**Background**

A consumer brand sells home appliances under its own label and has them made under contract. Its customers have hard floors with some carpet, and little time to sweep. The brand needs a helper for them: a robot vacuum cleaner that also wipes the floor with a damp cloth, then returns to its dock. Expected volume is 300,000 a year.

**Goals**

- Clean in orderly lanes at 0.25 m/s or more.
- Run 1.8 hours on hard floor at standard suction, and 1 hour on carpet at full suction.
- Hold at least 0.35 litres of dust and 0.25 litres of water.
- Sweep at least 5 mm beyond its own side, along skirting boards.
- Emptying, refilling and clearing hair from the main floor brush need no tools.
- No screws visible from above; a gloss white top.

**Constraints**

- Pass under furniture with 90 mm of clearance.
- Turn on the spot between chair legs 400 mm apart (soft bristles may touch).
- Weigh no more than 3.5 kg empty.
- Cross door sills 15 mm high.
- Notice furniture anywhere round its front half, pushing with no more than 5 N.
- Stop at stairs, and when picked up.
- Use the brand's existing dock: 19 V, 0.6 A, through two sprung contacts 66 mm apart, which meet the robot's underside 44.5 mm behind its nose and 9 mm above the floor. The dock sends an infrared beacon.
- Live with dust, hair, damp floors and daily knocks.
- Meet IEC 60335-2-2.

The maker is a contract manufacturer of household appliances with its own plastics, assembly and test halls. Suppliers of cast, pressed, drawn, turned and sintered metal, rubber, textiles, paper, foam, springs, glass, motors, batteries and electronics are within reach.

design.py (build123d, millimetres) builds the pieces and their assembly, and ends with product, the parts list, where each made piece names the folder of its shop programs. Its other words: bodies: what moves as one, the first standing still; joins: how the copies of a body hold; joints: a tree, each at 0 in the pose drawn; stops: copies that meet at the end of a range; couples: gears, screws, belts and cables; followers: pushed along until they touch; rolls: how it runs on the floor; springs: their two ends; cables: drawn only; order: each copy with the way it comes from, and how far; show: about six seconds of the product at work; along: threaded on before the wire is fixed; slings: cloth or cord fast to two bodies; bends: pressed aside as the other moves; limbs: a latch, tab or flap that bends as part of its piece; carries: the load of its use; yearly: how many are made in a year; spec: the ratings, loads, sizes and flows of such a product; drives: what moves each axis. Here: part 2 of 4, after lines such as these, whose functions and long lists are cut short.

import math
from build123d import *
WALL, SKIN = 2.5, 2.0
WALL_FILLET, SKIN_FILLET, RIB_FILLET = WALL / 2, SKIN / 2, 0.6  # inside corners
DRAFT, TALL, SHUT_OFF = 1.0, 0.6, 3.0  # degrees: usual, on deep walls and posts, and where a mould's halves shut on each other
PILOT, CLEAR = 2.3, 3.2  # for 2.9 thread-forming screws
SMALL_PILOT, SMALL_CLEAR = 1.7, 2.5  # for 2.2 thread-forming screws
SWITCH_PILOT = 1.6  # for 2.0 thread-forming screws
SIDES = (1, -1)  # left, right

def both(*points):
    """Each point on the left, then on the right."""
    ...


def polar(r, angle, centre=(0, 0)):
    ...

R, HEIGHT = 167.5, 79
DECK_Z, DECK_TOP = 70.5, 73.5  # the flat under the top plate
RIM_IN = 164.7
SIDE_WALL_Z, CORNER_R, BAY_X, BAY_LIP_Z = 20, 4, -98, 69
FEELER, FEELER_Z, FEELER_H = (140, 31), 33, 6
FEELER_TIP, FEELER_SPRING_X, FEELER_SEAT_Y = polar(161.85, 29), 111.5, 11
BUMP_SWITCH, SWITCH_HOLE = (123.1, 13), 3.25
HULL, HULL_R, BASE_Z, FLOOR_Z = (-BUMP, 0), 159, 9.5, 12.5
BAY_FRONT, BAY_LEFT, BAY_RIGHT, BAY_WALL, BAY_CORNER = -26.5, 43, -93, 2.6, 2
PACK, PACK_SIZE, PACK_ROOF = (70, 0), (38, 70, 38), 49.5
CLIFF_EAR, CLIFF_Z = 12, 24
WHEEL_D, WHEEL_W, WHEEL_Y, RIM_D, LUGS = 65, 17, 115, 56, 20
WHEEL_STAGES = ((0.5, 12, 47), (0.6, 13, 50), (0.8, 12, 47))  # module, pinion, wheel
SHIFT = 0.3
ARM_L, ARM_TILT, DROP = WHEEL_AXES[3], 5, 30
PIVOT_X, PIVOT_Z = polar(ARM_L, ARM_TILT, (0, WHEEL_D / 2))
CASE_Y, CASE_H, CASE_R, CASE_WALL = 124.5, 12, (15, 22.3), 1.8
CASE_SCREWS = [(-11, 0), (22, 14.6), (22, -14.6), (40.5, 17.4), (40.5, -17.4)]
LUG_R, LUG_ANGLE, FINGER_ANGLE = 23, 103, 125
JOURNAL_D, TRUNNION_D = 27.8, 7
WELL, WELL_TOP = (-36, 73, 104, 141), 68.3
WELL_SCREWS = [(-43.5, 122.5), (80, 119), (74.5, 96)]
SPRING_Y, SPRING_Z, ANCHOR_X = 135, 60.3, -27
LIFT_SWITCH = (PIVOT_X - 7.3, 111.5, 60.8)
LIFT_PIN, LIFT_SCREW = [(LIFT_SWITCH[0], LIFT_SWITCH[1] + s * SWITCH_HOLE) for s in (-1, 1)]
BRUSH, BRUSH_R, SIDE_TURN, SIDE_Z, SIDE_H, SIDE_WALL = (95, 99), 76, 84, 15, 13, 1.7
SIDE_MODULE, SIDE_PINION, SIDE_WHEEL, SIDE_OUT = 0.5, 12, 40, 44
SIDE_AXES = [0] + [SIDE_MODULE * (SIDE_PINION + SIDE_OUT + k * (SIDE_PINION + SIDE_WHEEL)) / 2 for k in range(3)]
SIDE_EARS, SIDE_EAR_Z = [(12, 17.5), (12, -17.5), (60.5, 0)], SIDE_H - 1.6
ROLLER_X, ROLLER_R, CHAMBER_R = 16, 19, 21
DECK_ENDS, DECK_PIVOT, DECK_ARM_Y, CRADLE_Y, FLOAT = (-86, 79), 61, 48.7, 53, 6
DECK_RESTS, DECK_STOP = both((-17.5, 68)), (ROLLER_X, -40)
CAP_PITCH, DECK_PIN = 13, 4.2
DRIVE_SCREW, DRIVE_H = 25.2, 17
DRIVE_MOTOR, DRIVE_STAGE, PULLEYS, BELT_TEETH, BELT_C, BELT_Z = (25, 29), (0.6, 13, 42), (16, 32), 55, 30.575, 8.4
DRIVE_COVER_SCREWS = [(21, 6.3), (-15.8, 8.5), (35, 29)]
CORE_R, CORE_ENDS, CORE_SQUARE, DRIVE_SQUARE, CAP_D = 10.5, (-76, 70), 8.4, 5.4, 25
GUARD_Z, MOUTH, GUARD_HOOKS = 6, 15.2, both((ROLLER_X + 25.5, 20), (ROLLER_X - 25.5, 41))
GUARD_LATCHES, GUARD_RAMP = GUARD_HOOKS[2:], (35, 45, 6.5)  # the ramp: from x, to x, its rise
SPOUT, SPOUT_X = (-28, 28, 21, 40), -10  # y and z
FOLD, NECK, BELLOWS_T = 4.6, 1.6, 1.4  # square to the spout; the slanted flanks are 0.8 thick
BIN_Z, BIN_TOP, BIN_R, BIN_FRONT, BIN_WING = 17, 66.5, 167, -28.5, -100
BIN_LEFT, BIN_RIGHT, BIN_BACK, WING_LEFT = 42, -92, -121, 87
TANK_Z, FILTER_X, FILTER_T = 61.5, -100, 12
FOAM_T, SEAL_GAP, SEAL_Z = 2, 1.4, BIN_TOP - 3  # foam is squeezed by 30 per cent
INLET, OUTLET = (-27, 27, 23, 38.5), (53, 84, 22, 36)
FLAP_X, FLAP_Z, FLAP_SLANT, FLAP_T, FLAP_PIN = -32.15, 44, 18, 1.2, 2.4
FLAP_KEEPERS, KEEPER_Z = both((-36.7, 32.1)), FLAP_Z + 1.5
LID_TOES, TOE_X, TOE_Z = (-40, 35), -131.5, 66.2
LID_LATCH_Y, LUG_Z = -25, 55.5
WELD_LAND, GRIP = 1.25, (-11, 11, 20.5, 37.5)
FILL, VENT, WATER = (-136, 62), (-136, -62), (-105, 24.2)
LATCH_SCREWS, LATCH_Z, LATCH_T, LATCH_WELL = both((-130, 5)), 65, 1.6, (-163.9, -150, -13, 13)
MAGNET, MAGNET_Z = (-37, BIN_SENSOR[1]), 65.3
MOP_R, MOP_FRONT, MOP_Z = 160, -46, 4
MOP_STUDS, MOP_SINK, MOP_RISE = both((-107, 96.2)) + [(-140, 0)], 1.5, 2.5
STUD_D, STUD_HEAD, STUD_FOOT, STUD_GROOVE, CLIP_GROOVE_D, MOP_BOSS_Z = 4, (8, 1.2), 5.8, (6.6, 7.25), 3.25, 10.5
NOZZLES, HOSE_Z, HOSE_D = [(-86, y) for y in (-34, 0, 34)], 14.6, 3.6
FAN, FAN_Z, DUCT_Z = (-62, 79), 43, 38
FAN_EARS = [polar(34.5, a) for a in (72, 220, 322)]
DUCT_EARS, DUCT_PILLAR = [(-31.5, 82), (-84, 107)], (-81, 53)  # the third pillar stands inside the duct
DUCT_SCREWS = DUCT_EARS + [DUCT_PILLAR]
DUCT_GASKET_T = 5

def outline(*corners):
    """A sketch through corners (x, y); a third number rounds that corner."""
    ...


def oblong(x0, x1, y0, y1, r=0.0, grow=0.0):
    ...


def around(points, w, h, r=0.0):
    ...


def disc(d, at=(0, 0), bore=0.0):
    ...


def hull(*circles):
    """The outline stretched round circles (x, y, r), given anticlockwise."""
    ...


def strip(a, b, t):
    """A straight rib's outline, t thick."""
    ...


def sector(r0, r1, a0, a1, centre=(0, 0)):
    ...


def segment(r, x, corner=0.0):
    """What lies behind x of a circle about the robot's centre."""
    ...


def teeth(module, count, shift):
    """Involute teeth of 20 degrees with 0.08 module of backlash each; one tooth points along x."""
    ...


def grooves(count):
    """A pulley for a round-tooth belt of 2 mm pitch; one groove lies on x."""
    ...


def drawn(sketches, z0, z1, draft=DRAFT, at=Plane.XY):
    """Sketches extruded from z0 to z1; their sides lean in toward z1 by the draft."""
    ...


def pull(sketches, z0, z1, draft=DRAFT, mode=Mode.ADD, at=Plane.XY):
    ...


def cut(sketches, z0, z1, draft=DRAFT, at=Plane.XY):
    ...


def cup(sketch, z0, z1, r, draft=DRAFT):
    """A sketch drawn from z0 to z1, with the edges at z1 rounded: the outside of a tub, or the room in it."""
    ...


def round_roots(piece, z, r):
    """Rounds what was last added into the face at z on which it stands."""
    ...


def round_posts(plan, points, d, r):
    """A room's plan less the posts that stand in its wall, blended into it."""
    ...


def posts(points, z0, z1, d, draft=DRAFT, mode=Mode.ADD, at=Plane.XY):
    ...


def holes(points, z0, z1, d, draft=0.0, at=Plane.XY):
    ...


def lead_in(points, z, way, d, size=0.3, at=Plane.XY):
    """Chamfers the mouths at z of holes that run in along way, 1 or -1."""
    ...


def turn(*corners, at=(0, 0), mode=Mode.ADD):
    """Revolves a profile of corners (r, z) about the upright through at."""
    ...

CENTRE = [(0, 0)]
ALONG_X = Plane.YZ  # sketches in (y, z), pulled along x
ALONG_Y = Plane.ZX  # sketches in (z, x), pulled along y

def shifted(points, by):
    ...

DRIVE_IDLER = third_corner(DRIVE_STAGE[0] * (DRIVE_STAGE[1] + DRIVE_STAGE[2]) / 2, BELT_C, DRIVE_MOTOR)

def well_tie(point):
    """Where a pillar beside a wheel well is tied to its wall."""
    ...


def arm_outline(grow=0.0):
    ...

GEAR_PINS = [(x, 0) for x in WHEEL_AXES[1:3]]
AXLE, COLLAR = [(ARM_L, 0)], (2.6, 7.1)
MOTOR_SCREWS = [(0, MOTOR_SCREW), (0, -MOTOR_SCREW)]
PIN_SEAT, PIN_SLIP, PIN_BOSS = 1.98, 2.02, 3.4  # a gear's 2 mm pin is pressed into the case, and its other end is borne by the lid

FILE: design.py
def make_gear_lid():
    with BuildPart() as lid:
        pull(arm_outline(), CASE_H, CASE_H + SKIN, 0)
        with BuildSketch(mode=Mode.PRIVATE) as lap:
            add(arm_outline(-1.9))
            add(arm_outline(-2.9), mode=Mode.SUBTRACT)
            with Locations(*CASE_SCREWS):
                Circle(3.9, mode=Mode.SUBTRACT)
        pull(lap.sketch, CASE_H, CASE_H - 1, 0)
        posts(GEAR_PINS, CASE_H, CASE_H - 0.4, 4.4, 0)
        holes(GEAR_PINS, CASE_H - 1, CASE_H + 1.2, PIN_SLIP)
        lead_in(GEAR_PINS, CASE_H - 0.4, 1, PIN_SLIP, 0.4)
        posts(AXLE, CASE_H, 8.4, 11.6)
        holes(AXLE, 8, 12.4, 7.93)
        lead_in(AXLE, 8.4, 1, 7.93, 0.4)
        holes(AXLE, 12, 13, 5)
        turn((0, CASE_H + 1), (5, CASE_H + 1), (5, 16.2), (TRUNNION_D / 2, 16.2), (TRUNNION_D / 2, 19), (0, 19))  # the outer pivot
        holes(CENTRE, CASE_H, 17.2, 3.4)
        holes(CASE_SCREWS, CASE_H - 2, CASE_H + 3, SMALL_CLEAR)
    return lid.part


PINION_L, PINION_SEAT, PINION_BORE = 6.2, 5.4, 1.94


def plain_pinion(module, count):
    """Pressed on a motor's plain 2 mm shaft until the shaft's end meets the floor of its bore."""
    with BuildPart() as gear:
        pull(teeth(module, count, SHIFT), 0, PINION_L, 0)
        holes(CENTRE, 0, PINION_SEAT, PINION_BORE)
        lead_in(CENTRE, 0, 1, PINION_BORE)
    return gear.part


def make_wheel_pinion():
    """Acetal goes on with a force that the encoder on the shaft's tail bears."""
    return plain_pinion(*WHEEL_STAGES[0][:2])


def make_first_gear():
    (m0, _, wheel), (m1, pinion, _) = WHEEL_STAGES[:2]
    with BuildPart() as gear:
        pull(teeth(m0, wheel, -SHIFT), 4, 7.2, 0)
        pull(teeth(m1, pinion, SHIFT), 7.2, 11.5, 0)
        posts(CENTRE, 4, PIN_BOSS + 0.1, 4.6, 0)
        holes(CENTRE, 0, CASE_H, 2.1)
        lead_in(CENTRE, PIN_BOSS + 0.1, 1, 2.1)
    return gear.part


def make_second_gear():
    (m1, _, wheel), (m2, pinion, _) = WHEEL_STAGES[1:]
    with BuildPart() as gear:
        pull(teeth(m2, pinion, SHIFT), 2.5, 8, 0)
        pull(teeth(m1, wheel, -SHIFT), 8, 11.2, 0)
        posts(CENTRE, 11, 11.5, 6, 0)
        holes(CENTRE, 0, PIN_BOSS + 0.1, 4.8)
        holes(CENTRE, 0, CASE_H, 2.1)
        lead_in(CENTRE, PIN_BOSS + 0.1, 1, 2.1)
    return gear.part


def make_axle_gear():
    module, _, wheel = WHEEL_STAGES[2]
    with BuildPart() as gear:
        pull(teeth(module, wheel, -SHIFT), 2.6, 7.4, 0)
        cut(disc(30, bore=10), 2.6, 3.8, 0)
        cut(disc(30, bore=10), 7.4, 6.2, 0)
        posts(CENTRE, 2.2, 8.1, 10, 0)
        holes(CENTRE, 0, COLLAR[1], 4.92)  # it stops on the axle's collar
        lead_in(CENTRE, 2.2, 1, 4.92, 0.4)
        holes(CENTRE, 0, CASE_H, 4.1)
    return gear.part


AXLE_PROFILE = [(0, -16), (1.65, -16), (1.95, -15.6), (1.95, -6.8), (1.98, -6.6), (1.98, 2.3), (2.5, COLLAR[0]), (2.5, COLLAR[1]), (1.98, COLLAR[1]), (1.98, 12.2), (1.7, 12.5), (0, 12.5)]


def make_wheel_axle():
    """Knurled for the gear on its collar and for the hub on its long end."""
    with BuildPart() as axle:
        turn(*AXLE_PROFILE)
    return axle.part


WHEEL_FACES = (WHEEL_Y - WHEEL_W / 2 - CASE_Y, WHEEL_Y + WHEEL_W / 2 - CASE_Y)


def make_wheel_hub():
    far, near = WHEEL_FACES
    with BuildPart() as hub:
        turn((0, far), (RIM_D / 2 - 0.2, far), (RIM_D / 2, near), (RIM_D / 2 - WALL, near), (RIM_D / 2 - WALL - 0.2, far + WALL, WALL_FILLET), (4.4, far + WALL, WALL_FILLET), (4.2, -6.3), (0, -6.3))
        pull([strip(polar(3.5, a), polar(RIM_D / 2 - 1, a), 1.5) for a in range(30, 360, 60)], far + 1, -7.5)
        round_roots(hub, far + WALL, RIB_FILLET)
        holes(CENTRE, -6, -16.2, 3.84)
        holes(CENTRE, -6.3, -8, 3.84, 8)  # lead-in
    return hub.part


def make_tyre():
    far, near = WHEEL_FACES
    middle, r = (far + near) / 2, WHEEL_D / 2
    with BuildPart() as tyre:
        turn((RIM_D / 2 - 0.2, far), (r - 2.2, far), (r - 2, middle - 1), (r, middle - 1), (r, middle + 1), (r - 2, middle + 1), (r - 2.2, near), (RIM_D / 2, near))
        for edge, end, stagger in ((middle + 1, near, 0), (middle - 1, far, 0.5)):
            pull([sector(r - 3, r - 0.05, 360 * (k + stagger) / LUGS - 5.5, 360 * (k + stagger) / LUGS + 5.5) for k in range(LUGS)], edge, end, 2)
    return tyre.part


def housing_plan(grow=0.0):
    x0, x1, y0, y1 = WELL
    return outline((x0 - grow, y0 - grow, 2.5 + grow), (x1 + grow, y0 - grow, 2.5 + grow), (x1 + grow, y1 + grow, 4 + grow), (x0 - grow, y1 + grow, 2.5 + grow))


def housing_body():
    return cup(housing_plan(WALL), PIVOT_Z, WELL_TOP, WALL_FILLET + SKIN, TALL)


def lead_notch():
    """For the lift switch's leads."""
    return drawn(oblong(32, 40, WELL[2] - 4, WELL[2] + 4, 1), WELL_TOP + 1, 55, SHUT_OFF)[0]


def make_left_wheel_housing():
    x0, x1, y0, y1 = WELL
    roof = WELL_TOP - SKIN
    z = LIFT_SWITCH[2]
    with BuildPart() as housing:
        add(housing_body())
        with BuildSketch(mode=Mode.PRIVATE) as ears:
            for point in WELL_SCREWS:
                add(hull((*point, 3.8), (*well_tie(point), 3.8)))
        pull(ears.sketch, PIVOT_Z, PIVOT_Z + WALL, 0)
        add(cup(housing_plan(), PIVOT_Z, roof, WALL_FILLET, TALL), mode=Mode.SUBTRACT)
        pull(oblong(-4, 4, CASE_Y + 2.1, CASE_Y + 4.3), roof + 1, WHEEL_D / 2 + CASE_R[1] - 0.12)  # the arm's upper stop
        round_roots(housing, roof, RIB_FILLET)
        pull(oblong(PIVOT_X - 13, PIVOT_X - 1.05, 120, 122.4), roof + 1, PIVOT_Z + 17)  # its lower stop, met by the finger
        round_roots(housing, roof, RIB_FILLET)
        cut(oblong(x0 + 3, 66, SPRING_Y - 5.5, y1 - 0.7), WELL_TOP + 1, roof - 1, 0)  # the spring goes in from above
        cut(oblong(x0, x0 + 4, SPRING_Y - 4.4, SPRING_Y + 4.4), WELL_TOP + 1, SPRING_Z + 1.5, SHUT_OFF)
        pull(hull((x0 - 0.6, SPRING_Y, 3.4), (ANCHOR_X, SPRING_Y, 3)).intersect(oblong(x0 - 1, 0, 0, R)).face(), SPRING_Z - 1.5, SPRING_Z + 1.5, 0)  # the spring's eye
        holes([(ANCHOR_X, SPRING_Y)], SPRING_Z - 2, SPRING_Z + 2, 2.2)
        posts([LIFT_PIN, LIFT_SCREW], roof + 1, z, 4.2)
        posts([LIFT_PIN], z + 1, z - 3, 2, 0)
        holes([LIFT_SCREW], z, z + 5, SWITCH_PILOT)
        add(lead_notch(), mode=Mode.SUBTRACT)
        holes([(PIVOT_Z, PIVOT_X)], y0 - 4, y0 + 1, JOURNAL_D + 0.3, at=ALONG_Y)
        holes([(PIVOT_Z, PIVOT_X)], y1 - 1, y1 + 4, TRUNNION_D + 0.25, at=ALONG_Y)
        rear, (x, y), _ = WELL_SCREWS
        cut([disc(4.5, rear), hull((x - 0.3, y, 2.25), (x + 0.3, y, 2.25))], PIVOT_Z, PIVOT_Z + 1.1, 0)  # a seat and a slot for the chassis' spigots
        holes(WELL_SCREWS, PIVOT_Z, PIVOT_Z + 3, CLEAR)
    return housing.part


def make_right_wheel_housing():
    with BuildPart() as housing:
        mirror(make_left_wheel_housing(), about=Plane.XZ)
    return housing.part


SPRING_EYE = polar(LUG_R, 180 + ARM_TILT - LUG_ANGLE, (PIVOT_X, PIVOT_Z))
WHEEL_SPRING = dict(wire=0.9, outer=7, coils=46, free=51, fitted=round(SPRING_EYE[0] - ANCHOR_X - 6, 1))
BUMPER_SPRING = dict(wire=0.4, outer=5.5, coils=12, free=26, fitted=FEELER[1] - 1.5 - FEELER_SEAT_Y)


def coil(spring):
    with BuildPart() as tube:
        pull(disc(spring["outer"], bore=spring["outer"] - 2 * spring["wire"]), 0, spring["fitted"], 0)
    return tube.part


def make_wheel_spring():
    """It pulls, 19 N at rest, which is 8 N at the tyre."""
    return coil(WHEEL_SPRING)


def make_bumper_spring():
    return coil(BUMPER_SPRING)


# ---- Side brushes. A drive's x runs from the brush to the motor.

def side_outline(grow=0.0):
    return hull((0, 0, 13.8 + grow), (SIDE_AXES[3], 0, 13.8 + grow))


def side_ears():
    with BuildSketch() as shape:
        add(side_outline())
        for x, y in SIDE_EARS:
            add(hull((x, y, 3.6), (min(x, SIDE_AXES[3] + 9), y / 2, 3.6)))
    return shape.sketch


SIDE_PINS, SIDE_PIN_Z = [(x, 0) for x in SIDE_AXES[1:3]], (-0.3, 2)


def make_side_gear_case():
    with BuildPart() as case:
        add(cup(side_outline(), SIDE_EAR_Z, 0, SKIN_FILLET + SIDE_WALL))
        pull(side_ears(), SIDE_EAR_Z, SIDE_H, 0)
        add(cup(side_outline(-SIDE_WALL), SIDE_H, SKIN, SKIN_FILLET), mode=Mode.SUBTRACT)
        posts(CENTRE, 1, -2.5, 10)
        round_roots(case, 0, RIB_FILLET)
        holes(CENTRE, 3, -3, 6.1, TALL)
        posts(SIDE_PINS[:1], -1.5, 2.15, 4.2, 0)
        posts(SIDE_PINS[1:], 1, 5.55, 4.1)
        for pin, z, foot in zip(SIDE_PINS, (2.15, 5.55), SIDE_PIN_Z):
            holes([pin], z, foot, PIN_SEAT)
            lead_in([pin], z, -1, PIN_SEAT)
        holes(SIDE_EARS, SIDE_H - 3, SIDE_H, CLEAR)
    return case.part


def make_side_gear_lid():
    motor = SIDE_AXES[3]
    with BuildPart() as lid:
        pull(side_ears(), SIDE_H, SIDE_H + SKIN, 0)
        with BuildSketch(mode=Mode.PRIVATE) as lap:
            add(side_outline(-1.8))
            add(side_outline(-2.8), mode=Mode.SUBTRACT)
            add(oblong(motor - 4, motor + 4, -20, 20), mode=Mode.SUBTRACT)
        pull(lap.sketch, SIDE_H, SIDE_H - 0.6, 0)
        posts(SIDE_PINS[:1], SIDE_H + 1, 9.2, 4.1)
        posts(SIDE_PINS[1:], SIDE_H + 1, 12.6, 4.2, 0)
        for pin, z, foot in zip(SIDE_PINS, (9.2, 12.6), SIDE_PIN_Z):
            holes([pin], z, foot + 12.2, PIN_SLIP)
            lead_in([pin], z, 1, PIN_SLIP)
        posts(CENTRE, SIDE_H + 1, 9, 9)
        holes(CENTRE, 8, SIDE_H, 5.15)
        lead_in(CENTRE, 9, 1, 5.15, 0.4)
        holes([(motor, 0)], SIDE_H - 1, SIDE_H + 3, 6.5)
        holes(shifted(MOTOR_SCREWS, (motor, 0)), SIDE_H - 1, SIDE_H + 3, 2.8)
        holes(SIDE_EARS, SIDE_H, SIDE_H + 3, CLEAR)
    return lid.part


SIDE_STEP = 3.4


def make_motor_pinion():
    """Nylon, to run against the acetal gear."""
    return plain_pinion(SIDE_MODULE, SIDE_PINION)


def make_side_gear():
    with BuildPart() as gear:
        pull(teeth(SIDE_MODULE, SIDE_PINION, SHIFT), 0, 3.8, 0)
        pull(teeth(SIDE_MODULE, SIDE_WHEEL, -SHIFT), 3.8, 6.6, 0)
        holes(CENTRE, 0, 7, 2.1)
        lead_in(CENTRE, 0, 1, 2.1)
    return gear.part


def make_side_spindle():
    with BuildPart() as spindle:
        pull(teeth(SIDE_MODULE, SIDE_OUT, -SHIFT), 2.5, 5.4, 0)
        turn((0, -4), (2.97, -4), (3, 2.1), (4.5, 2.1), (4.5, 5.4), (3.4, 5.4), (3.3, 8.8), (2.5, 8.8), (2.47, 12.6), (0, 12.6))
        pull(oblong(-2.1, 2.1, -2.1, 2.1), -4, -8.2, TALL)  # drives the brush
        holes(CENTRE, -9, -1.5, SMALL_PILOT)
        holes(CENTRE, 12.6, 0, 2.1, TALL)
    return spindle.part


def make_felt_seal():
    with BuildPart() as seal:
        pull(disc(12.6, bore=6), 0, 1.5, 0)
    return seal.part


TUFT_ROOT, TUFT_Z, TUFT_DOWN = 16, 5.2, 52  # from TUFT_DOWN outward the bristles lie on the floor


def make_side_brush():
    """Moulded over its two bristle bundles."""
    with BuildPart() as brush:
        turn((0, 2.8), (10, 2.8), (11, TUFT_Z), (10.97, 7.6, 0.8), (6, 8.4), (5.8, 11), (0, 11))
        for s in SIDES:
            posts([(0, TUFT_Z)], s * 8, s * 24, 4.6, 0.5, at=ALONG_X)
            holes([(0, TUFT_Z)], s * TUFT_ROOT, s * 25, 2.6, at=ALONG_X)
        cut(oblong(-2.15, 2.15, -2.15, 2.15), 11, 6.8, TALL)
        holes(CENTRE, 2.8, 4.8, 5, 2)
        holes(CENTRE, 4, 8, SMALL_CLEAR)
    return brush.part


# ---- Brush deck

def tunnel(r, foot, lean):
    """Round above the roller's axis and straight below it; a sketch in (z, x)."""
    with BuildSketch() as shape:
        with BuildLine():
            ThreePointArc((ROLLER_R, ROLLER_X - r), (ROLLER_R + r, ROLLER_X), (ROLLER_R, ROLLER_X + r))
            Polyline((ROLLER_R, ROLLER_X + r), (foot, ROLLER_X + r + lean), (foot, ROLLER_X - r - lean), (ROLLER_R, ROLLER_X - r))
        make_face()
    return shape.sketch


def guard_section(above, foot=None):
    """The guard's plate, which rises to a ramp in front; a sketch in (z, x). With a foot, all that lies under the ramp's top."""
    x0, x1, rise = GUARD_RAMP
    under, top = GUARD_Z - WALL, GUARD_Z + above
    if foot is None:
        return outline((top, -12.5), (under, -12), (under, x0), (under + rise, x1), (top + rise, x1 + 0.1), (top, x0))
    return outline((top + rise, x1 + 0.1), (foot, x1 + 0.1), (foot, x0), (top, x0))


DRIVE_BOSSES = [(ROLLER_R, ROLLER_X + s * DRIVE_SCREW) for s in SIDES]


def make_brush_deck():
    y0, y1 = DECK_ENDS
    z = ROLLER_R
    with BuildPart() as deck:
        pull(tunnel(CHAMBER_R + SKIN, GUARD_Z, -0.15), y0 - 1, y1, 0, at=ALONG_Y)
        cut(outline((y0 - 2, 0), (y0 + 0.25, 0), (y0, z), (y0 + 0.4, 45), (y0 - 2, 45)), -20, 50, 0, ALONG_X)
        cut(guard_section(0.05, 0), y0 - 2, y1 + 1, 0, ALONG_Y)
        pull(oblong(*SPOUT, 3, 0.22), 8, SPOUT_X, TALL, at=ALONG_X)
        ledges = [oblong(x, x + math.copysign(3.4, ROLLER_X - x), y - 7, y + 7) for x, y in GUARD_HOOKS] + [oblong(x - 1.5, ROLLER_X - 22, y - 3, y + 3) for x, y in DECK_RESTS]
        pull(ledges, z - 1.5, z + 1.5, 0)
        for s in SIDES:
            for reach in (4, -4):
                pull(oblong(ROLLER_X + 20, DECK_PIVOT + 3.2, s * (DECK_ARM_Y - 1.5), s * (DECK_ARM_Y + 1.5)), z, z + reach)
            posts([(z, DECK_PIVOT)], s * DECK_ARM_Y, s * (CRADLE_Y + 2.6), DECK_PIN, 0, at=ALONG_Y)
        posts(DRIVE_BOSSES, y1 - 10, y1, 6, 0, at=ALONG_Y)
        with BuildPart(mode=Mode.SUBTRACT) as chamber:
            pull(tunnel(CHAMBER_R, GUARD_Z - 1, 0.15), y0, y1, 0, at=ALONG_Y)
            pull(outline((y0 + 2, 0), (y1 - 1.8, 0), (y1 - 2.4, 45), (y0 + 2.6, 45)), -20, 50, 0, Mode.INTERSECT, ALONG_X)
            ends = chamber.faces().sort_by(Axis.Y)
            fillet([edge for face in (ends[0], ends[-1]) for edge in face.edges() if edge.center().Z > GUARD_Z], SKIN_FILLET)
        cut(oblong(*SPOUT, 1.5, -1.9), SPOUT_X, 10, TALL, ALONG_X)
        cut(tunnel(8.1, 0, 0.3), y1 - 4, y1 + 1, 0, ALONG_Y)
        cut(tunnel(6.1, 0, 0.3), y0 - 1, y0 + 4, 0, ALONG_Y)
        holes(DRIVE_BOSSES, y1, y1 - 8.5, PILOT, at=ALONG_Y)
    return deck.part


def make_pivot_cap():
    with BuildPart() as cap:
        pull(hull((-CAP_PITCH / 2, 0, 2.7), (CAP_PITCH / 2, 0, 2.7)), 0, SKIN, 0)
        pull(sector(1, 3.9, -90, 90), -2.4, 2.4, 0, at=ALONG_Y)
        holes(CENTRE, -4, 4, DECK_PIN + 0.25, at=ALONG_Y)
        holes([(-CAP_PITCH / 2, 0), (CAP_PITCH / 2, 0)], 0, 3, SMALL_CLEAR)
    return cap.part


def drive_outline(grow=0.0):
    """Round the roller's gear, the motor's pulley and the large pulley; x points aft, y up, z outboard."""
    return hull((0, 0, 15.6 + grow), (*DRIVE_MOTOR, 13.4 + grow), (*DRIVE_IDLER, 14 + grow))


DRIVE_MOTOR_SCREWS = [polar(8, a, DRIVE_MOTOR) for a in (90, 270)]
DRIVE_EARS = [(s * DRIVE_SCREW, 0) for s in SIDES]


def make_roller_gear_case():
    with BuildPart() as case:
        with BuildSketch(mode=Mode.PRIVATE) as plan:
            add(drive_outline())
            add(disc(4.9, DRIVE_COVER_SCREWS[1]))
            fillet(plan.vertices().sort_by_distance((*DRIVE_COVER_SCREWS[1], 0))[:3].sort_by(Axis.X)[-2:], SKIN_FILLET)
        pull(plan.sketch, SKIN, DRIVE_H, TALL)
        add(cup(plan.sketch, SKIN, 0, SKIN - 0.2, 0))
        pull(hull((-DRIVE_SCREW, 0, 3.6), (DRIVE_SCREW, 0, 3.6)), 0, SKIN, 0)
        add(cup(round_posts(drive_outline(-1.7), DRIVE_COVER_SCREWS, 4.55, WALL_FILLET), DRIVE_H, SKIN, SKIN_FILLET, TALL), mode=Mode.SUBTRACT)
        holes(DRIVE_COVER_SCREWS, DRIVE_H, SKIN, SMALL_PILOT - 0.22, TALL)
        posts(CENTRE, 1, -5.5, 15.8)
        holes(CENTRE, -3.5, 3, 11.92)  # the bush stops on its floor
        lead_in(CENTRE, SKIN, -1, 11.92, 0.4)
        holes(CENTRE, -6, 0, 8.6)
        posts([DRIVE_IDLER], 1, 4.4, 5, 0)
        holes([DRIVE_IDLER], 5, 1.95, PIN_SEAT)
        lead_in([DRIVE_IDLER], 4.4, -1, PIN_SEAT)
        holes([DRIVE_MOTOR], -1, 3, 10.1)
        holes(DRIVE_MOTOR_SCREWS, -1, 3, 2.8)
        holes(DRIVE_EARS, -1, 3, CLEAR)
    return case.part

def make_roller_gear_cover():
    with BuildPart() as cover:
        with BuildSketch(mode=Mode.PRIVATE) as plan:
            add(drive_outline(-0.15))
            add(disc(5.2, DRIVE_COVER_SCREWS[1]))
        pull(plan.sketch, DRIVE_H, DRIVE_H + SKIN, 0)
        with BuildSketch(mode=Mode.PRIVATE) as lap:
            add(drive_outline(-1.8))
            add(drive_outline(-2.8), mode=Mode.SUBTRACT)
            with Locations(*DRIVE_COVER_SCREWS):
                Circle(3.9, mode=Mode.SUBTRACT)
            Circle(17, mode=Mode.SUBTRACT)
        pull(lap.sketch, DRIVE_H, DRIVE_H - 1, 0)
        holes(CENTRE, DRIVE_H - 1, DRIVE_H + 3, 6.15)
        holes([DRIVE_IDLER], DRIVE_H - 1, DRIVE_H + 1.05, PIN_SLIP)
        lead_in([DRIVE_IDLER], DRIVE_H, 1, PIN_SLIP)
        lead_in(CENTRE, DRIVE_H, 1, 6.15)
        holes(DRIVE_COVER_SCREWS, DRIVE_H - 1, DRIVE_H + 3, SMALL_CLEAR)
    return cover.part


def make_motor_pulley():
    with BuildPart() as pulley:
        posts(CENTRE, 4.3, 5.2, 12.6, 0)
        pull(grooves(PULLEYS[0]), 5.2, 13, 0)
        holes(CENTRE, 4, ROLLER_MOTOR[4], 2.24)  # it stops on the shaft's end
        lead_in(CENTRE, 4.3, 1, 2.24)
    return pulley.part


def make_pulley_gear():
    with BuildPart() as gear:
        pull(grooves(PULLEYS[1]), 4.8, 11.6, 0)
        posts(CENTRE, 11.6, 12.6, 22, 0)
        cut(disc(15, bore=5.6), 4.8, 10.4)
        posts(CENTRE, 5, 4.5, 5, 0)
        pull(teeth(*DRIVE_STAGE[:2], SHIFT), 12.6, 16.5, 0)
        holes(CENTRE, 4, DRIVE_H, 2.1)
        lead_in(CENTRE, 4.5, 1, 2.1)
    return gear.part


def make_roller_gear():
    half = DRIVE_SQUARE / 2
    with BuildPart() as gear:
        pull(teeth(DRIVE_STAGE[0], DRIVE_STAGE[2], -SHIFT), 13.2, 16.4, 0)
        turn((0, -6), (3.7, -6), (3.9, -5), (3.9, 2.7), (4.6, 2.7), (4.75, 13.2), (4.7, 16.8), (2.97, 16.8), (2.97, 19), (0, 19))  # 0.2 of play in the bush: nylon swells in the damp
        pull(oblong(-half, half, -half, half, 0.6), -6, -11.5, TALL)  # drives the roller
        holes(CENTRE, 19, 13.2, 2.7, TALL)
        holes(CENTRE, -11.5, 13.2, 2.7, TALL)
    return gear.part


CORE_L = CORE_ENDS[1] - CORE_ENDS[0]


def core_section():
    with BuildSketch() as shape:
        Circle(CORE_R)
        Rectangle(CORE_SQUARE, CORE_SQUARE, mode=Mode.SUBTRACT)
        with PolarLocations(0, 4):
            add(outline(*blade_corners(0.1, 1.1)), mode=Mode.SUBTRACT)
    return shape.sketch


def blade_corners(grow=0.0, tip=0.5, reach=ROLLER_R - 0.1):
    """A blade or a bristle strip on its T-shaped foot."""
    half = [(5.8 - grow, 3.2 + grow), (8.5 + grow, 3.2 + grow), (8.5 + grow, 1 + grow), (CORE_R + 0.5, 1 + grow), (reach, tip)]
    return [(r, -w) for r, w in half] + half[::-1]


def make_roller_core():
    with BuildPart() as core:
        pull(core_section(), 0, CORE_L, 0)
    return core.part


def make_roller_blade():
    with BuildPart() as blade:
        pull(outline(*blade_corners()), 0, CORE_L, 0)
    return blade.part


def roller_cap():
    half = CORE_SQUARE / 2 + 0.03
    posts(CENTRE, 0, 2, CAP_D, 0)
    pull(oblong(-half, half, -half, half, 0.5), 0, -3, 0)
    pull(oblong(-half, half, -half, half, 0.5), -3, -9, DRAFT)


def make_roller_drive_cap():
    half = DRIVE_SQUARE / 2 + 0.08
    with BuildPart() as cap:
        roller_cap()
        cut(oblong(-half, half, -half, half, 0.4), 2, -9, TALL)
    return cap.part


def make_roller_idle_cap():
    with BuildPart() as cap:
        roller_cap()
        holes(CENTRE, 2, -7, 2.95)
        lead_in(CENTRE, 2, -1, 2.95)
    return cap.part


def make_roller_bearing_cap():
    """Holds the idle end's bush and drops into the deck's slot; z points outboard."""
    with BuildPart() as cap:
        turn((0, 10.5), (5.9, 10.5), (6, 0), (3.3, 0), (2.96, 0.4), (2.96, 6), (2.1, 6), (2, 8.6), (0, 8.6))
        pull(oblong(-5.9, 5.9, 4, ROLLER_R - GUARD_Z), 0, 10.5, TALL)
        cut(oblong(-3.7, 3.7, 6.6, ROLLER_R - GUARD_Z - 2, 1), 0, 8.6)
    return cap.part


BARB_Z = ROLLER_R + 1.55
HOOK_CORNERS = [(GUARD_Z - 1, 0.3), (BARB_Z, 0.1), (BARB_Z, -0.7), (BARB_Z + 0.4, -0.72), (BARB_Z + 3.4, 0.5), (BARB_Z + 3.4, 1.4), (GUARD_Z - 1, 1.8)]


def make_roller_guard():
    """Its four hooks hold square. The rear two stand on torsion bars: a pull at their tabs swings them clear."""
    y0, y1 = DECK_ENDS
    under = GUARD_Z - WALL
    with BuildPart() as guard:
        pull(guard_section(0), y0 - 6, y1 - 0.3, 0, at=ALONG_Y)
        cut(oblong(ROLLER_X - MOUTH, ROLLER_X + MOUTH, CORE_ENDS[0] - 1, CORE_ENDS[1] + 1, 1), under, GUARD_Z, 0)
        pull(oblong(ROLLER_X - 6, ROLLER_X + 6, y0 - 5.3, y0 - 3.2), GUARD_Z - 1, ROLLER_R - 1)  # keeps the roller on its drive
        pull([oblong(ROLLER_X + s * 19.4, ROLLER_X + s * 20.9, y - 12, y + 12) for s in SIDES for y in (-62, 62)], GUARD_Z - 1, GUARD_Z + 3.5)
        for x, y in GUARD_HOOKS:
            s = math.copysign(1, x - ROLLER_X)
            reach = 15 if (x, y) in GUARD_LATCHES else 5.4
            cut(oblong(x - s * 1.7, x + s * 0.3, y - reach, y + reach), under - 1, ROLLER_R, 0)
            hook = outline(*[(z, x + s * out) for z, out in HOOK_CORNERS])
            add(drawn(hook, y - 6, y + 6, 0, ALONG_Y)[0] & drawn(around([(x, y)], 8, 10), GUARD_Z - 1, BARB_Z + 4, SHUT_OFF)[0])
        for x, y in GUARD_LATCHES:
            pull(outline((GUARD_Z, x - 2), (under, x - 2), (under, x - 6), (GUARD_Z - 1.2, x - 9.8), (GUARD_Z, x - 10)), y - 5, y + 5, 0, at=ALONG_Y)
        x0, x1, rise = GUARD_RAMP
        cut(outline((under, x0), (under + rise, x1), (under, x1)), y0 - 7, y1, 0, ALONG_Y)
    return guard.part


LIP_CORNERS = [(-9, 0), (-9, -1.2), (-3, -1.2), (0.6, -3.3), (1.1, -2.6), (-2, 0)]


def make_floor_lip():
    with BuildPart() as lip:
        pull(outline(*LIP_CORNERS), 0, CORE_L, 0)
    return lip.part


FLANGE_X = BAY_FRONT + 0.1
FOLD_PITCH = 3.25
FOLDS = [(SPOUT_X + 2.7, 0)] + [(SPOUT_X - k * FOLD_PITCH, out) for k, out in enumerate((0, FOLD, 0, FOLD, NECK))] + [(FLANGE_X - 1, NECK), (BIN_FRONT - 1.4, -0.8)]


def fold_sections(wall):
    return [Pos(0, 0, z) * oblong(*SPOUT, 3 + wall + out, wall + out).face() for z, out in FOLDS]


def make_suction_bellows():
    """Drawn along z from the deck's spout toward the bin; x is the robot's y. Soft rubber, 30 Shore A: its folds, 21 long if laid flat, span 17 at most at full float. Its lip seals on the bin."""
    outer, inner = fold_sections(BELLOWS_T), fold_sections(-0.02)
    with BuildPart() as bellows:
        loft(outer, ruled=True)
        pull(oblong(*SPOUT, NECK + 6.5, NECK + 3.5), FLANGE_X, FLANGE_X - 1, 0)
        pull(oblong(*SPOUT, NECK + 5.2, NECK + 2.2), FLANGE_X + 2.4, FLANGE_X + 3.3, 0)  # the bead behind the bay's wall
        loft(inner, ruled=True, mode=Mode.SUBTRACT)
    return bellows.part


# ---- Air and water

DUCT_REAR = BAY_X + 0.7


def duct_plan(grow=0.0):
    return outline((DUCT_REAR - grow, 46.6 - grow, 3.7 + grow), (-38 + grow, 46.6 - grow, 14 + grow), (-38 + grow, 100 + grow, 22 + grow), (DUCT_REAR - grow, 100 + grow, 3.7 + grow))


def make_fan_duct():
    ears = shifted(FAN_EARS, FAN)
    with BuildPart() as duct:
        pull(duct_plan(), DUCT_Z, FLOOR_Z + SEAL_GAP, TALL)
        add(cup(duct_plan(), DUCT_Z, DUCT_Z + SKIN, SKIN - 0.2, 0))
        add(cup(duct_plan(-2.3), FLOOR_Z + SEAL_GAP, DUCT_Z, SKIN_FILLET, TALL), mode=Mode.SUBTRACT)
        with BuildSketch(mode=Mode.PRIVATE) as arms:
            for point in DUCT_EARS + [ears[0], ears[2]]:
                add(hull((*point, 4.4), (FAN[0], FAN[1], 9)))
        pull(arms.sketch, DUCT_Z, DUCT_Z + SKIN, 0)
        shield = [(DUCT_Z, DUCT_REAR), (64, DUCT_REAR + 0.3), (64, DUCT_REAR + 1.75), (DUCT_Z + SKIN, DUCT_REAR + 2, SKIN_FILLET), (DUCT_Z + SKIN, DUCT_REAR + 4), (DUCT_Z, DUCT_REAR + 4)]
        with BuildPart():  # shields the fan when the bin is out
            pull(outline(*shield), 50, 97, 0, at=ALONG_Y)
            pull(oblong(DUCT_REAR - 1, DUCT_REAR + 5, 50.5, 96), DUCT_Z, 65, TALL, Mode.INTERSECT)
        posts(ears, DUCT_Z + 1, FAN_Z - 1.5, 7.5, 0)
        posts(ears, FAN_Z - 2, FAN_Z + 3, 4)
        holes(ears, FAN_Z + 3, FAN_Z - 3.6, SMALL_PILOT)
        holes([FAN], DUCT_Z - 1, DUCT_Z + 3, 30)
        holes(DUCT_SCREWS, DUCT_Z - 1, DUCT_Z + 3, CLEAR)
        cut([oblong(OUTLET[0] + 5.4 * k, OUTLET[0] + 5.4 * k + 4, *OUTLET[2:], 1) for k in range(6)], DUCT_REAR - 1, DUCT_REAR + 4, 0, ALONG_X)  # the bars between keep fingers from the fan when the bin is out
    return duct.part


def make_duct_pad():
    """Seals the duct's foot on the floor pan, and damps the fan's noise."""
    with BuildPart() as pad:
        pull(duct_plan(-0.2), 0, FOAM_T, 0)
        holes([DUCT_PILLAR], 0, FOAM_T, 8)
    return pad.part


def make_fan_gasket():
    with BuildPart() as gasket:
        pull(disc(42, bore=30), 0, 4.5, 0)
    return gasket.part


def make_duct_gasket():
    """Seals on the bin's outlet, and stays squeezed when it has pushed the bin back against its latch and rails."""
    with BuildPart() as gasket:
        pull(oblong(*OUTLET, 5, 3), 0, DUCT_GASKET_T, 0)
        cut(oblong(*OUTLET, 2), 0, DUCT_GASKET_T, 0)
    return gasket.part


def air_room(grow=0.0):
    """The dust chamber, the filter and the clean-air wing behind the fan duct."""
    g = grow - SKIN
    return outline((BIN_FRONT + g, BIN_RIGHT - g, 5 + g), (BIN_FRONT + g, BIN_LEFT + g, 5 + g), (BIN_WING + g, BIN_LEFT + g), (BIN_WING + g, WING_LEFT + grow, 3 + grow),
                   (BIN_BACK - grow, WING_LEFT + grow, 3 + grow), (BIN_BACK - grow, BIN_RIGHT - g, 3 + grow))


def water_room(grow=0.0):
    with BuildSketch() as shape:
        add(segment(BIN_R - 2.7 + grow, BIN_WING - 2.7 + grow, 3 + grow))
        add(oblong(BIN_BACK - 2.5 + grow, 0, BIN_RIGHT - 0.5 + grow, WING_LEFT + 2.5 - grow, 5.5 - grow), mode=Mode.SUBTRACT)
        add(oblong(-2 * R, *LATCH_WELL[1:], 4.5 - grow, 2.5 - grow), mode=Mode.SUBTRACT)
        corners = [(BIN_WING, BIN_RIGHT), (BIN_WING, WING_LEFT + 2.5)] + both((LATCH_WELL[0], LATCH_WELL[3] + 2.5))
        fillet([shape.vertices().sort_by_distance((*corner, 0))[0] for corner in corners], 2 + grow)
    return shape.sketch


def bin_plan(grow=0.0):
    with BuildSketch() as shape:
        add(segment(BIN_R + grow, BIN_WING + grow, 5.7 + grow))
        add(oblong(BIN_BACK, BIN_FRONT, BIN_RIGHT, BIN_LEFT, 5 + grow, grow))
        fillet([shape.vertices().sort_by_distance((BIN_WING, y, 0))[0] for y in (BIN_RIGHT, BIN_LEFT)], SKIN_FILLET - grow)
    return shape.sketch


def finger_notch():
    """In the bin's back, for the finger that works the latch."""
    return drawn(oblong(-R - 1.6, -160, -12.4, 12.4), BAY_LIP_Z, 43, 4)[0]


def flap_seat(foot):
    """Between the wall and the slanted face that the flap lies on; a sketch in (z, x)."""
    seat = lambda z: FLAP_X + FLAP_T / 2 / math.cos(math.radians(FLAP_SLANT)) - (FLAP_Z - z) * math.tan(math.radians(FLAP_SLANT))
    top = FLAP_Z - FLAP_PIN
    return outline((foot, seat(foot)), (top, seat(top)), (top, BIN_FRONT - 0.8), (foot, BIN_FRONT - 1))


def make_bin():
    """Dust bin and water tank in one tub; its back closes the robot's outline."""
    floor = BIN_Z + SKIN
    with BuildPart() as tub:
        pull(bin_plan(), BIN_TOP, BIN_Z, TALL)
        pull(sector(BIN_R - 1.2, BIN_R, 130, 230), BIN_TOP, BAY_LIP_Z - 0.4, 0)
        add(cup(air_room(), BIN_TOP, floor, SKIN_FILLET, TALL), mode=Mode.SUBTRACT)
        cut(water_room(WELD_LAND + 0.2), BIN_TOP, TANK_Z, TALL)
        add(cup(water_room(), TANK_Z, floor, SKIN_FILLET, TALL), mode=Mode.SUBTRACT)
        add(cup(oblong(*LATCH_WELL, 2), BIN_TOP, floor, SKIN_FILLET, TALL), mode=Mode.SUBTRACT)
        add(finger_notch(), mode=Mode.SUBTRACT)
        cut(oblong(LATCH_WELL[1] - 1, LATCH_WELL[1] + 4, -10.5, 10.5), BIN_TOP, TANK_Z + SKIN, 0)  # for the latch's leaf
        left, right, back = BIN_LEFT - SKIN, BIN_RIGHT + SKIN, FILTER_X - FILTER_T
        guides = [oblong(back - 2.2, BIN_WING - 0.4, left - 0.4, left + 1.9)] + [oblong(x - 1, x + 1, a, b) for x in (FILTER_X + 1.1, back - 1.1) for a, b in ((right - 1.2, right + 3.5), (left - 3.5, left + 1.2))]
        pull(guides, floor - 1, SEAL_Z - 0.2, TALL)
        # The flap's slanted seat, cored from below, and the cradles of its pivots
        pull(flap_seat(floor - 1), INLET[0] - 1.7, INLET[1] + 1.7, 0, at=ALONG_Y)
        cut(oblong(FLAP_X - 3.6, BIN_FRONT - 2.8, INLET[0] + 1, INLET[1] - 1), BIN_Z, INLET[2] - SKIN)
        pull([oblong(FLAP_KEEPERS[0][0], BIN_FRONT - 1.2, s * 29.6, s * 32) for s in SIDES], floor - 1, FLAP_Z - FLAP_PIN / 2 - 0.05, TALL)
        posts(FLAP_KEEPERS, floor - 1, KEEPER_Z, 6, TALL)
        holes(FLAP_KEEPERS, KEEPER_Z, KEEPER_Z - 9.3, PILOT)
        holes(FLAP_KEEPERS, BIN_Z, KEEPER_Z - 11.3, 3.2, TALL)
        lug = [(LUG_Z, BIN_FRONT - 1), (LUG_Z, BIN_FRONT + 0.9), (LUG_Z + 0.6, BIN_FRONT + 0.9), (LUG_Z + 3.6, BIN_FRONT - 1)]
        pull(outline(*lug), LID_LATCH_Y - 3.6, LID_LATCH_Y + 3.6, 0, at=ALONG_Y)  # for the lid's latch
        # Sockets for the mop's studs, sunk in the floor, with a magnet at the bottom of each
        seat = BIN_Z + STUD_HEAD[1]
        posts(MOP_STUDS, floor - 1, seat + 5, 10)
        holes(MOP_STUDS, BIN_Z, seat, STUD_HEAD[0] + 0.2, 12)
        holes(MOP_STUDS, seat, seat + 3, 6.1)
        cut(oblong(*GRIP, 4), -R - 1, LATCH_WELL[0] + 3, 0, ALONG_X)  # a finger pulls here while the thumb works the latch
        cut(oblong(*INLET, 3), BIN_FRONT + 1, BIN_FRONT - 12, 0, ALONG_X)
        cut(oblong(*OUTLET, 2), BIN_WING + 1, BIN_WING - 3, 0, ALONG_X)
        holes([WATER], BIN_WING + 1, BIN_WING - 4, 7, at=ALONG_X)
    return tub.part


def loop_window():
    return oblong(LID_LATCH_Y - 4, LID_LATCH_Y + 4, LUG_Z - 0.05, BIN_TOP - 1, 0.3)


def make_bin_lid():
    """Its two toes go under the tank lid's hooks; then its front swings down, and the loop snaps over the bin's lug."""
    with BuildPart() as lid:
        pull(air_room(1.6), BIN_TOP, BIN_TOP + SKIN, 0)
        top = BIN_TOP + SKIN
        toe = [(BIN_TOP, BIN_BACK), (top, BIN_BACK), (top, TOE_X + 3.1), (TOE_Z, TOE_X + 3), (TOE_Z, TOE_X), (TOE_Z - 1.8, TOE_X + 0.1), (TOE_Z - 1.8, TOE_X + 4.7), (BIN_TOP, TOE_X + 4.8)]
        for y in LID_TOES:
            pull(outline(*toe), y - 5, y + 5, 0, at=ALONG_Y)
        loop = oblong(BIN_FRONT + 0.2, BIN_FRONT + 1.8, LID_LATCH_Y - 8, LID_LATCH_Y + 8)
        pull(oblong(BIN_FRONT - 1, BIN_FRONT + 1.8, LID_LATCH_Y - 8, LID_LATCH_Y + 8), BIN_TOP, top, 0)
        pull(loop, BIN_TOP, LUG_Z - 4, TALL)
        cut(loop_window(), BIN_FRONT, BIN_FRONT + 2, 0, ALONG_X)
        with BuildSketch(mode=Mode.PRIVATE) as lip:
            add(air_room(-SEAL_GAP))
            add(air_room(-SEAL_GAP - 1.2), mode=Mode.SUBTRACT)
            add(oblong(BIN_WING - SKIN - SEAL_GAP - 1.2, BIN_WING - SKIN - SEAL_GAP, BIN_RIGHT + 4, BIN_LEFT - 4))  # presses on the filter's seal
        pull(lip.sketch, BIN_TOP, SEAL_Z, 0)
        x, y = MAGNET
        pull(around([MAGNET], 9.4, 13.6, 1), BIN_TOP + 1, MAGNET_Z - 4.6)
        cut(hull((MAGNET_Z, x, 3.03), (DECK_Z, x, 3.15)), y - 5.1, y + 5.1, 0, ALONG_Y)
    return lid.part


def make_bin_flap():
    """Its weight lays it on the slanted seat inside the inlet; the air stream lifts it."""
    half, long = INLET[1] + 1.4, (FLAP_Z - INLET[2] + 2) / math.cos(math.radians(FLAP_SLANT))
    with BuildPart() as flap:
        pull(oblong(-half, half, -long, 0, 1), -FLAP_T / 2, FLAP_T / 2, 0, at=ALONG_X)
        posts(CENTRE, -FLAP_KEEPERS[0][1] - 0.5, FLAP_KEEPERS[0][1] + 0.5, FLAP_PIN, 0, at=ALONG_Y)
    return flap.part


def filter_plan(grow=0.0):
    """A sketch in (y, z) that follows the tub's draft and leaves room for the seal."""
    inset, r = SEAL_GAP - 0.1 - grow, 0.5 + max(0, grow / 2)
    left, right, low, top = BIN_LEFT - SKIN - inset, BIN_RIGHT + SKIN + inset, BIN_Z + SKIN + inset, SEAL_Z - inset
    lean = (top - low) * math.tan(math.radians(TALL))
    return outline((right + lean, low, r), (left - lean, low, r), (left, top, r), (right, top, r))


def make_filter_frame():
    with BuildPart() as frame:
        pull(filter_plan(), -FILTER_T, 0, TALL)
        cut(filter_plan(-1.6), -FILTER_T, -1.5, TALL)
        top = filter_plan().bounding_box().max.Y - 0.2
        pull(oblong(BIN_LEFT - 22, BIN_LEFT - 6.5, top - 1.7, top), 0, 14, TALL)  # pull tab; with the filter turned round it lands on the tub's rear wall
        first, width = BIN_RIGHT + 7.8, 27.8
        cut([oblong(first + k * (width + 2.4), first + k * (width + 2.4) + width, BIN_Z + 7.5, SEAL_Z - 5.5, 2) for k in range(4)], -2, 0, 0)
    return frame.part


def make_filter_foam():
    with BuildPart() as foam:
        pull(filter_plan(-1.7), 0, 3, 0)
    return foam.part


def lid_hook_room(y):
    """Under a hook's roof; a sketch in (y, z)."""
    return oblong(y - 5.3, y + 5.3, TANK_Z + SKIN, TOE_Z + 0.1)


def make_tank_lid():
    """Welded by ultrasound: its tongue centres it, and its ridge melts into the tub's ledge."""
    top = TANK_Z + SKIN
    with BuildPart() as lid:
        pull(water_room(WELD_LAND), TANK_Z, top, 0)
        pull(water_room(-0.15) - water_room(-1.65), TANK_Z, TANK_Z - 2.5, 2)
        pull(water_room(0.95) - water_room(0.35), TANK_Z, TANK_Z - 0.4, 32)  # the energy director
        for y in LID_TOES:
            pull(oblong(TOE_X - 2.3, TOE_X + 2.1, y - 7.2, y + 7.2), top, BIN_TOP + 1.8)
            cut(lid_hook_room(y), TOE_X - 0.3, TOE_X + 3, 0, ALONG_X)
        posts(LATCH_SCREWS, top - 1, LATCH_Z, 4.8, 0)
        posts(LATCH_SCREWS, TANK_Z + 1, LATCH_Z - 6.6, 4.8)
        holes(LATCH_SCREWS, LATCH_Z, LATCH_Z - 5.5, SMALL_PILOT)
        holes([FILL], TANK_Z, top, 14)
        holes([VENT], TANK_Z, top, 4)
    return lid.part


def make_tank_plug():
    with BuildPart() as plug:
        turn((0, 0), (5, 0), (5.2, -4.5), (6.5, -4.5), (7.6, -2.8), (7.25, -2), (7.25, 0), (9.5, 0), (9.5, 1.8), (0, 1.8))
        pull(oblong(-3, 3, 8, 15, 2), 0.6, 1.8, 0)  # pull tab
    return plug.part


def make_bin_latch():
    """A leaf whose hook catches behind the top shell's lip. A thumb in the stirrup under it presses it down."""
    z, top, root, hook = LATCH_Z, LATCH_Z + LATCH_T, LATCH_SCREWS[0][0] + 3.5, 0.4 - RIM_IN
    leaf = [(z, root), (top, root), (top, hook + 5.8), (BAY_LIP_Z + 1.6, hook + 1), (BAY_LIP_Z + 1.6, hook), (z, hook)]
    stirrup = [(z, -154.4, 1), (48, -154.4, 1), (48, -166.3), (45.8, -166.3), (45.8, -152.2, 2), (z, -152.2, 1)]
    with BuildPart() as latch:
        for s in SIDES:
            pull(outline(*leaf, *stirrup), 0, s * 9, TALL, at=ALONG_Y)
        holes(LATCH_SCREWS, z - 1, top, SMALL_CLEAR)
    return latch.part


def make_mop_plate():
    """It floats on three sprung studs, between their clips and its own rim's stop under the bin."""
    top = MOP_Z + WALL
    with BuildPart() as plate:
        pull(segment(MOP_R, MOP_FRONT, 12), MOP_Z, top, 0)
        pull(sector(MOP_R - 2.1, MOP_R - 0.05, 130, 230), top, BIN_Z - MOP_RISE)
        fillet([edge for edge in plate.edges().filter_by(GeomType.CIRCLE) if abs(edge.radius - (MOP_R - 2.1)) < 0.01], WALL_FILLET)
        ribs = [strip((BAY_X - 2, y), (-math.sqrt((MOP_R - 4) ** 2 - y * y), y), 1.6) for y in (-80, -48, -12, 12, 48, 80)]
        pull(ribs, top - 1, top + 3, 0)
        posts(MOP_STUDS, top - 1, MOP_BOSS_Z, 11.6)
        holes(MOP_STUDS, MOP_Z, STUD_GROOVE[1] + MOP_SINK, 7.8, DRAFT)
        holes(MOP_STUDS, MOP_Z, MOP_BOSS_Z, STUD_D + 0.3)
        lead_in(MOP_STUDS, MOP_BOSS_Z, -1, STUD_D + 0.3)
        holes(NOZZLES, MOP_Z, top, 7)
    return plate.part


def make_mop_stud():
    """Its head hangs on a magnet of the bin; the plate slides on its shank."""
    r, (head, high), (a, b) = STUD_D / 2, STUD_HEAD, STUD_GROOVE
    with BuildPart() as stud:
        turn((0, STUD_FOOT), (r - 0.2, STUD_FOOT), (r, STUD_FOOT + 0.2), (r, a), (CLIP_GROOVE_D / 2, a), (CLIP_GROOVE_D / 2, b), (r, b), (r, BIN_Z), (head / 2, BIN_Z), (head / 2, BIN_Z + high, 0.3), (0, BIN_Z + high))
    return stud.part


MOP_SPRING = dict(wire=0.4, outer=6.2, coils=4, free=8.5, fitted=BIN_Z - MOP_BOSS_Z)


def make_mop_spring():
    """Three of them press the cloth down with 1.7 N; the plate's own weight adds 1 N."""
    return coil(MOP_SPRING)


def make_mop_cloth():
    with BuildPart() as cloth:
        pull(segment(MOP_R + 1, MOP_FRONT + 1, 12), 0, MOP_Z - 1, 0)
    return cloth.part


# ---- Bought parts

def screw(d, length, head, high, point):
    with BuildPart() as body:
        turn((0, -length), (d / 2 - point / 2, -length), (d / 2, point - length), (d / 2, 0), (head / 2, 0), (head / 2, high, high / 2), (0, high))
        cut(around(CENTRE, 0.55 * head, 0.6) + around(CENTRE, 0.6, 0.55 * head), high, high / 2, 0)
    return body.part


def make_short_screw():
    return screw(2.2, 6.5, 4.2, 1.83, 1.76)


def make_long_screw():
    return screw(2.2, 9.5, 4.2, 1.83, 1.76)


def make_large_screw():
    return screw(2.9, 9.5, 5.5, 2.41, 2.3)


def make_switch_screw():
    return screw(2, 10, 3.8, 1.66, 1.6)


def make_motor_screw():
    """With a locking patch on its thread."""
    return screw(2.5, 5, 5, 2.1, 0.4)


def sleeve(bore, d, length, edge=0.0):
    """A pin, bush, washer, magnet or straight hose."""
    with BuildPart() as body:
        pull(disc(d, bore=bore), 0, length, 0)
        if edge:
            chamfer(body.edges().filter_by(GeomType.CIRCLE), edge)
    return body.part


def make_e_clip():
    with BuildPart() as clip:
        pull(disc(7, bore=3.2), 0, 0.6, 0)
        cut(oblong(-4, 0, -1.4, 1.4), 0, 0.6, 0)
    return clip.part


def make_grip_ring():
    """It springs open above the socket, and shuts into its groove when the caster is pulled out for cleaning."""
    with BuildPart() as ring:
        Torus(2.05, 0.2)
        cut(oblong(-4, 0, -0.8, 0.8), -1, 1, 0)
    return ring.part


def make_grommet():
    with BuildPart() as grommet:
        turn((2, -1.5), (4.5, -1.5, 0.5), (4.5, 0), (3, 0), (3, 1.5), (4.5, 1.5), (4.5, 3, 0.5), (2, 3))
    return grommet.part


# Can diameter and length, boss diameter, shaft diameter and length
WHEEL_MOTOR, SIDE_MOTOR, ROLLER_MOTOR = (24.4, 30.8, 6.4, 2, 8), (32, 19.5, 6.4, 2, 7.5), (27.7, 37.8, 10, 2.3, 12)
ROLLER_MOTOR_SCREWS = [(0, 8), (0, -8)]


def can(motor, screws):
    d, length, boss, shaft, _ = motor
    turn((0, -length - 1.5), (boss / 2, -length - 1.5), (boss / 2, -length), (d / 2 - 0.5, -length), (d / 2 - 0.5, 4 - length), (d / 2, 4 - length), (d / 2, 0, 0.9), (boss / 2, 0), (boss / 2, 1.7), (0, 1.7))
    pull(around([(-d / 3, 0), (d / 3, 0)], 0.4, 2.4), -length, -length - 3, 0)
    holes(screws, 0, -5, 2.5)
    holes(CENTRE, 2, -length - 4, shaft + 0.04)


def shaft_end(motor):
    *_, d, out = motor
    return (d / 2, out - 0.2), (d / 2 - 0.2, out), (0, out)


def make_wheel_motor():
    """With its Hall encoder board and socket on the tail."""
    tail = -WHEEL_MOTOR[1] - 1.5
    with BuildPart() as motor:
        can(WHEEL_MOTOR, MOTOR_SCREWS)
        pull(disc(24, bore=3), tail, tail - 1.2, 0)
        pull([oblong(7.5, 11, -5, 5), oblong(-9.5, -7.5, -2, 2)], tail - 1.2, tail - 5, 0)
    return motor.part


def make_wheel_motor_shaft():
    tail = -WHEEL_MOTOR[1] - 3.4
    with BuildPart() as shaft:
        turn((0, tail - 3), (6.5, tail - 3), (6.5, tail), (WHEEL_MOTOR[3] / 2, tail), *shaft_end(WHEEL_MOTOR))  # the encoder's magnet is on the tail
    return shaft.part


def make_side_motor():
    with BuildPart() as motor:
        can(SIDE_MOTOR, MOTOR_SCREWS)
    return motor.part


def make_roller_motor():
    with BuildPart() as motor:
        can(ROLLER_MOTOR, ROLLER_MOTOR_SCREWS)
    return motor.part


def motor_shaft(motor):
    _, length, _, d, _ = motor
    with BuildPart() as shaft:
        turn((0, -length), (d / 2, -length), *shaft_end(motor))
    return shaft.part


BELT_RADII = [n / math.pi for n in PULLEYS]
BELT_SLANT = math.asin((BELT_RADII[0] - BELT_RADII[1]) / BELT_C)
BELT_RUN = BELT_C * math.cos(BELT_SLANT)


def on_belt(s, h):
    """The point s along the pitch line, clockwise from the top of the small pulley, and h outside it."""
    (r1, r2), a = BELT_RADII, BELT_SLANT
    wrap = r2 * (math.pi - 2 * a)
    if s < BELT_RUN:
        return (r1 + h) * math.sin(a) + s * math.cos(a), (r1 + h) * math.cos(a) - s * math.sin(a)
    if s < BELT_RUN + wrap:
        return polar(r2 + h, math.degrees(math.pi / 2 - a - (s - BELT_RUN) / r2), (BELT_C, 0))
    s -= BELT_RUN + wrap
    if s < BELT_RUN:
        return BELT_C + (r2 + h) * math.sin(a) - s * math.cos(a), -(r2 + h) * math.cos(a) - s * math.sin(a)
    return polar(r1 + h, math.degrees(a - math.pi / 2 - (s - BELT_RUN) / r1))


def make_belt():
    tooth = [(-0.68, -0.254), (-0.48, -0.725), (-0.22, -0.96), (0.22, -0.96), (0.48, -0.725), (0.68, -0.254)]
    with BuildPart() as belt:
        pull(hull((0, 0, BELT_RADII[0] + 0.376), (BELT_C, 0, BELT_RADII[1] + 0.376)), -3, 3, 0)
        cut(outline(*[on_belt(2 * k + 1 + u, h) for k in range(BELT_TEETH) for u, h in tooth]), -3, 3, 0)
    return belt.part


LEVER_HINGE, LEVER_LIFT, LEVER_SWING, SWITCH_T = (-5.4, 5.3), 12.5, 10.5, 5.8


def make_microswitch():
    with BuildPart() as case:
        pull(oblong(-6.4, 6.4, -1.5, 5, 0.4), 0, SWITCH_T, 0)
        pull(around([(x, -3.25) for x in (-5.08, 0, 5.08)], 0.5, 3.5), 2.3, 3.5, 0)
        holes([(s * SWITCH_HOLE, 0) for s in SIDES], 0, SWITCH_T, 2.1)
        holes([LEVER_HINGE], 1.2, 4.6, 1.3)
    return case.part


def make_microswitch_lever():
    with BuildPart() as lever:
        pull([disc(1.2, LEVER_HINGE), strip(LEVER_HINGE, polar(10.8, LEVER_LIFT, LEVER_HINGE), 0.3)], 1.3, 4.5, 0)
    return lever.part


def make_key_switch():
    with BuildPart() as body:
        pull(oblong(-3, 3, -3, 3), 0, 3.5, 0)
        pull(around(both((0, 2.25)), 9, 0.7), 0, 0.3, 0)
        holes(CENTRE, 3.5, 2.45, 3.7)
    return body.part


def make_power_switch():
    with BuildPart() as housing:
        pull(oblong(-7.5, 7.5, -5.25, 5.25, 1), 0, 1.5, 0)
        pull(oblong(-6.6, 6.6, -4.1, 4.1), 0, -10.5, 0)
        pull([outline((-2, s * 6.5), (-2.6, s * 7.3), (-7.1, s * 6.5)) for s in SIDES], -1.9, 1.9, 0, at=ALONG_Y)
        pull(around([(0, 0), (5, 0)], 0.8, 2.8), -10.5, -16.5, 0)
        cut(oblong(-5.6, 5.6, -3.4, 3.4), 2, -4, 0)
        holes([(0.75, 0)], -3.85, 3.85, 1.3, at=ALONG_Y)
    return housing.part


def make_power_rocker():
    """Drawn on."""
    with BuildPart() as rocker:
        pull(outline((-0.9, -5.1), (3.6, -4.6), (1.8, 0), (1.8, 5.3), (-2, 4.4)), -3.25, 3.25, 0, at=ALONG_Y)
        posts([(0.75, 0)], -3.8, 3.8, 1.2, 0, at=ALONG_Y)
    return rocker.part


def make_speaker():
    """It speaks downward."""
    with BuildPart() as speaker:
        turn((0, 1), (3.6, 1.4), (8.4, 0.5), (8.4, 0), (10, 0), (10, 1), (8.1, 1), (7.3, 2.5), (5, 2.5), (5, 4, 0.5), (0, 4))
    return speaker.part


def make_cliff_sensor():
    with BuildPart() as sensor:
        pull(oblong(-8, 8, -4, 4, 1), 13, CLIFF_Z + SKIN, 0)
        pull(hull((6, 0, 2.8), (CLIFF_EAR, 0, 2.8)), CLIFF_Z, CLIFF_Z + SKIN, 0)
        holes([(CLIFF_EAR, 0)], CLIFF_Z, CLIFF_Z + SKIN, SMALL_CLEAR)
        holes([(-3.6, 0), (3.6, 0)], 13, 16, 5)  # the emitter's and the receiver's wells
    return sensor.part


def make_bin_sensor():
    with BuildPart() as sensor:
        pull(oblong(-4, 4, -10, 10, 1), 0, 3, 0)
        holes(CENTRE, 0, 3, CLEAR)
    return sensor.part


def make_battery():
    long, wide, high = PACK_SIZE
    with BuildPart() as pack:
        pull(oblong(0, high, -long / 2, long / 2, 9.3), -wide / 2, wide / 2, 0, at=ALONG_Y)
    return pack.part


FAN_R, FAN_H, SNOUT = 29, 19, (-17, 4, 0, 55)


def make_fan():
    with BuildPart() as fan:
        posts(CENTRE, 0, FAN_H, 2 * FAN_R, 0)
        pull(oblong(*SNOUT), 5, FAN_H, 0)
        posts(CENTRE, FAN_H, 25.5, 36, 0)
        pull([hull((*p, 4.6), (p[0] * 0.7, p[1] * 0.7, 4.6)) for p in FAN_EARS], 0, 1.5, 0)
        holes(CENTRE, 1.5, FAN_H - 1.5, 2 * FAN_R - 3)
        cut(oblong(*SNOUT, 0, -1.5), 6.5, FAN_H - 1.5, 0)
        cut(oblong(SNOUT[0] + 1.5, SNOUT[1] - 1.5, 40, 60), 6.5, FAN_H - 1.5, 0)
        holes(CENTRE, 0, 2, 28)
        holes(CENTRE, FAN_H - 2, 24, 3.04)
        holes(FAN_EARS, 0, 1.5, 6)
    return fan.part


def make_fan_impeller():
    with BuildPart() as impeller:
        turn((0, 9), (3, 9), (8, 15), (24, 15), (24, 16.5), (1.5, 16.5), (1.5, 23.9), (0, 23.9))
        turn((14, 2.2), (24, 4), (24, 5), (14, 3.2))
        pull([strip(polar(14.5, a), polar(23.4, a + 35), 1) for a in range(0, 360, 40)], 3, 15.5, 0)
    return impeller.part


BARB_D, HOSE_BORE, WATER_BORE, PUMP_W = 1.9, 1.5, 1.1, 22
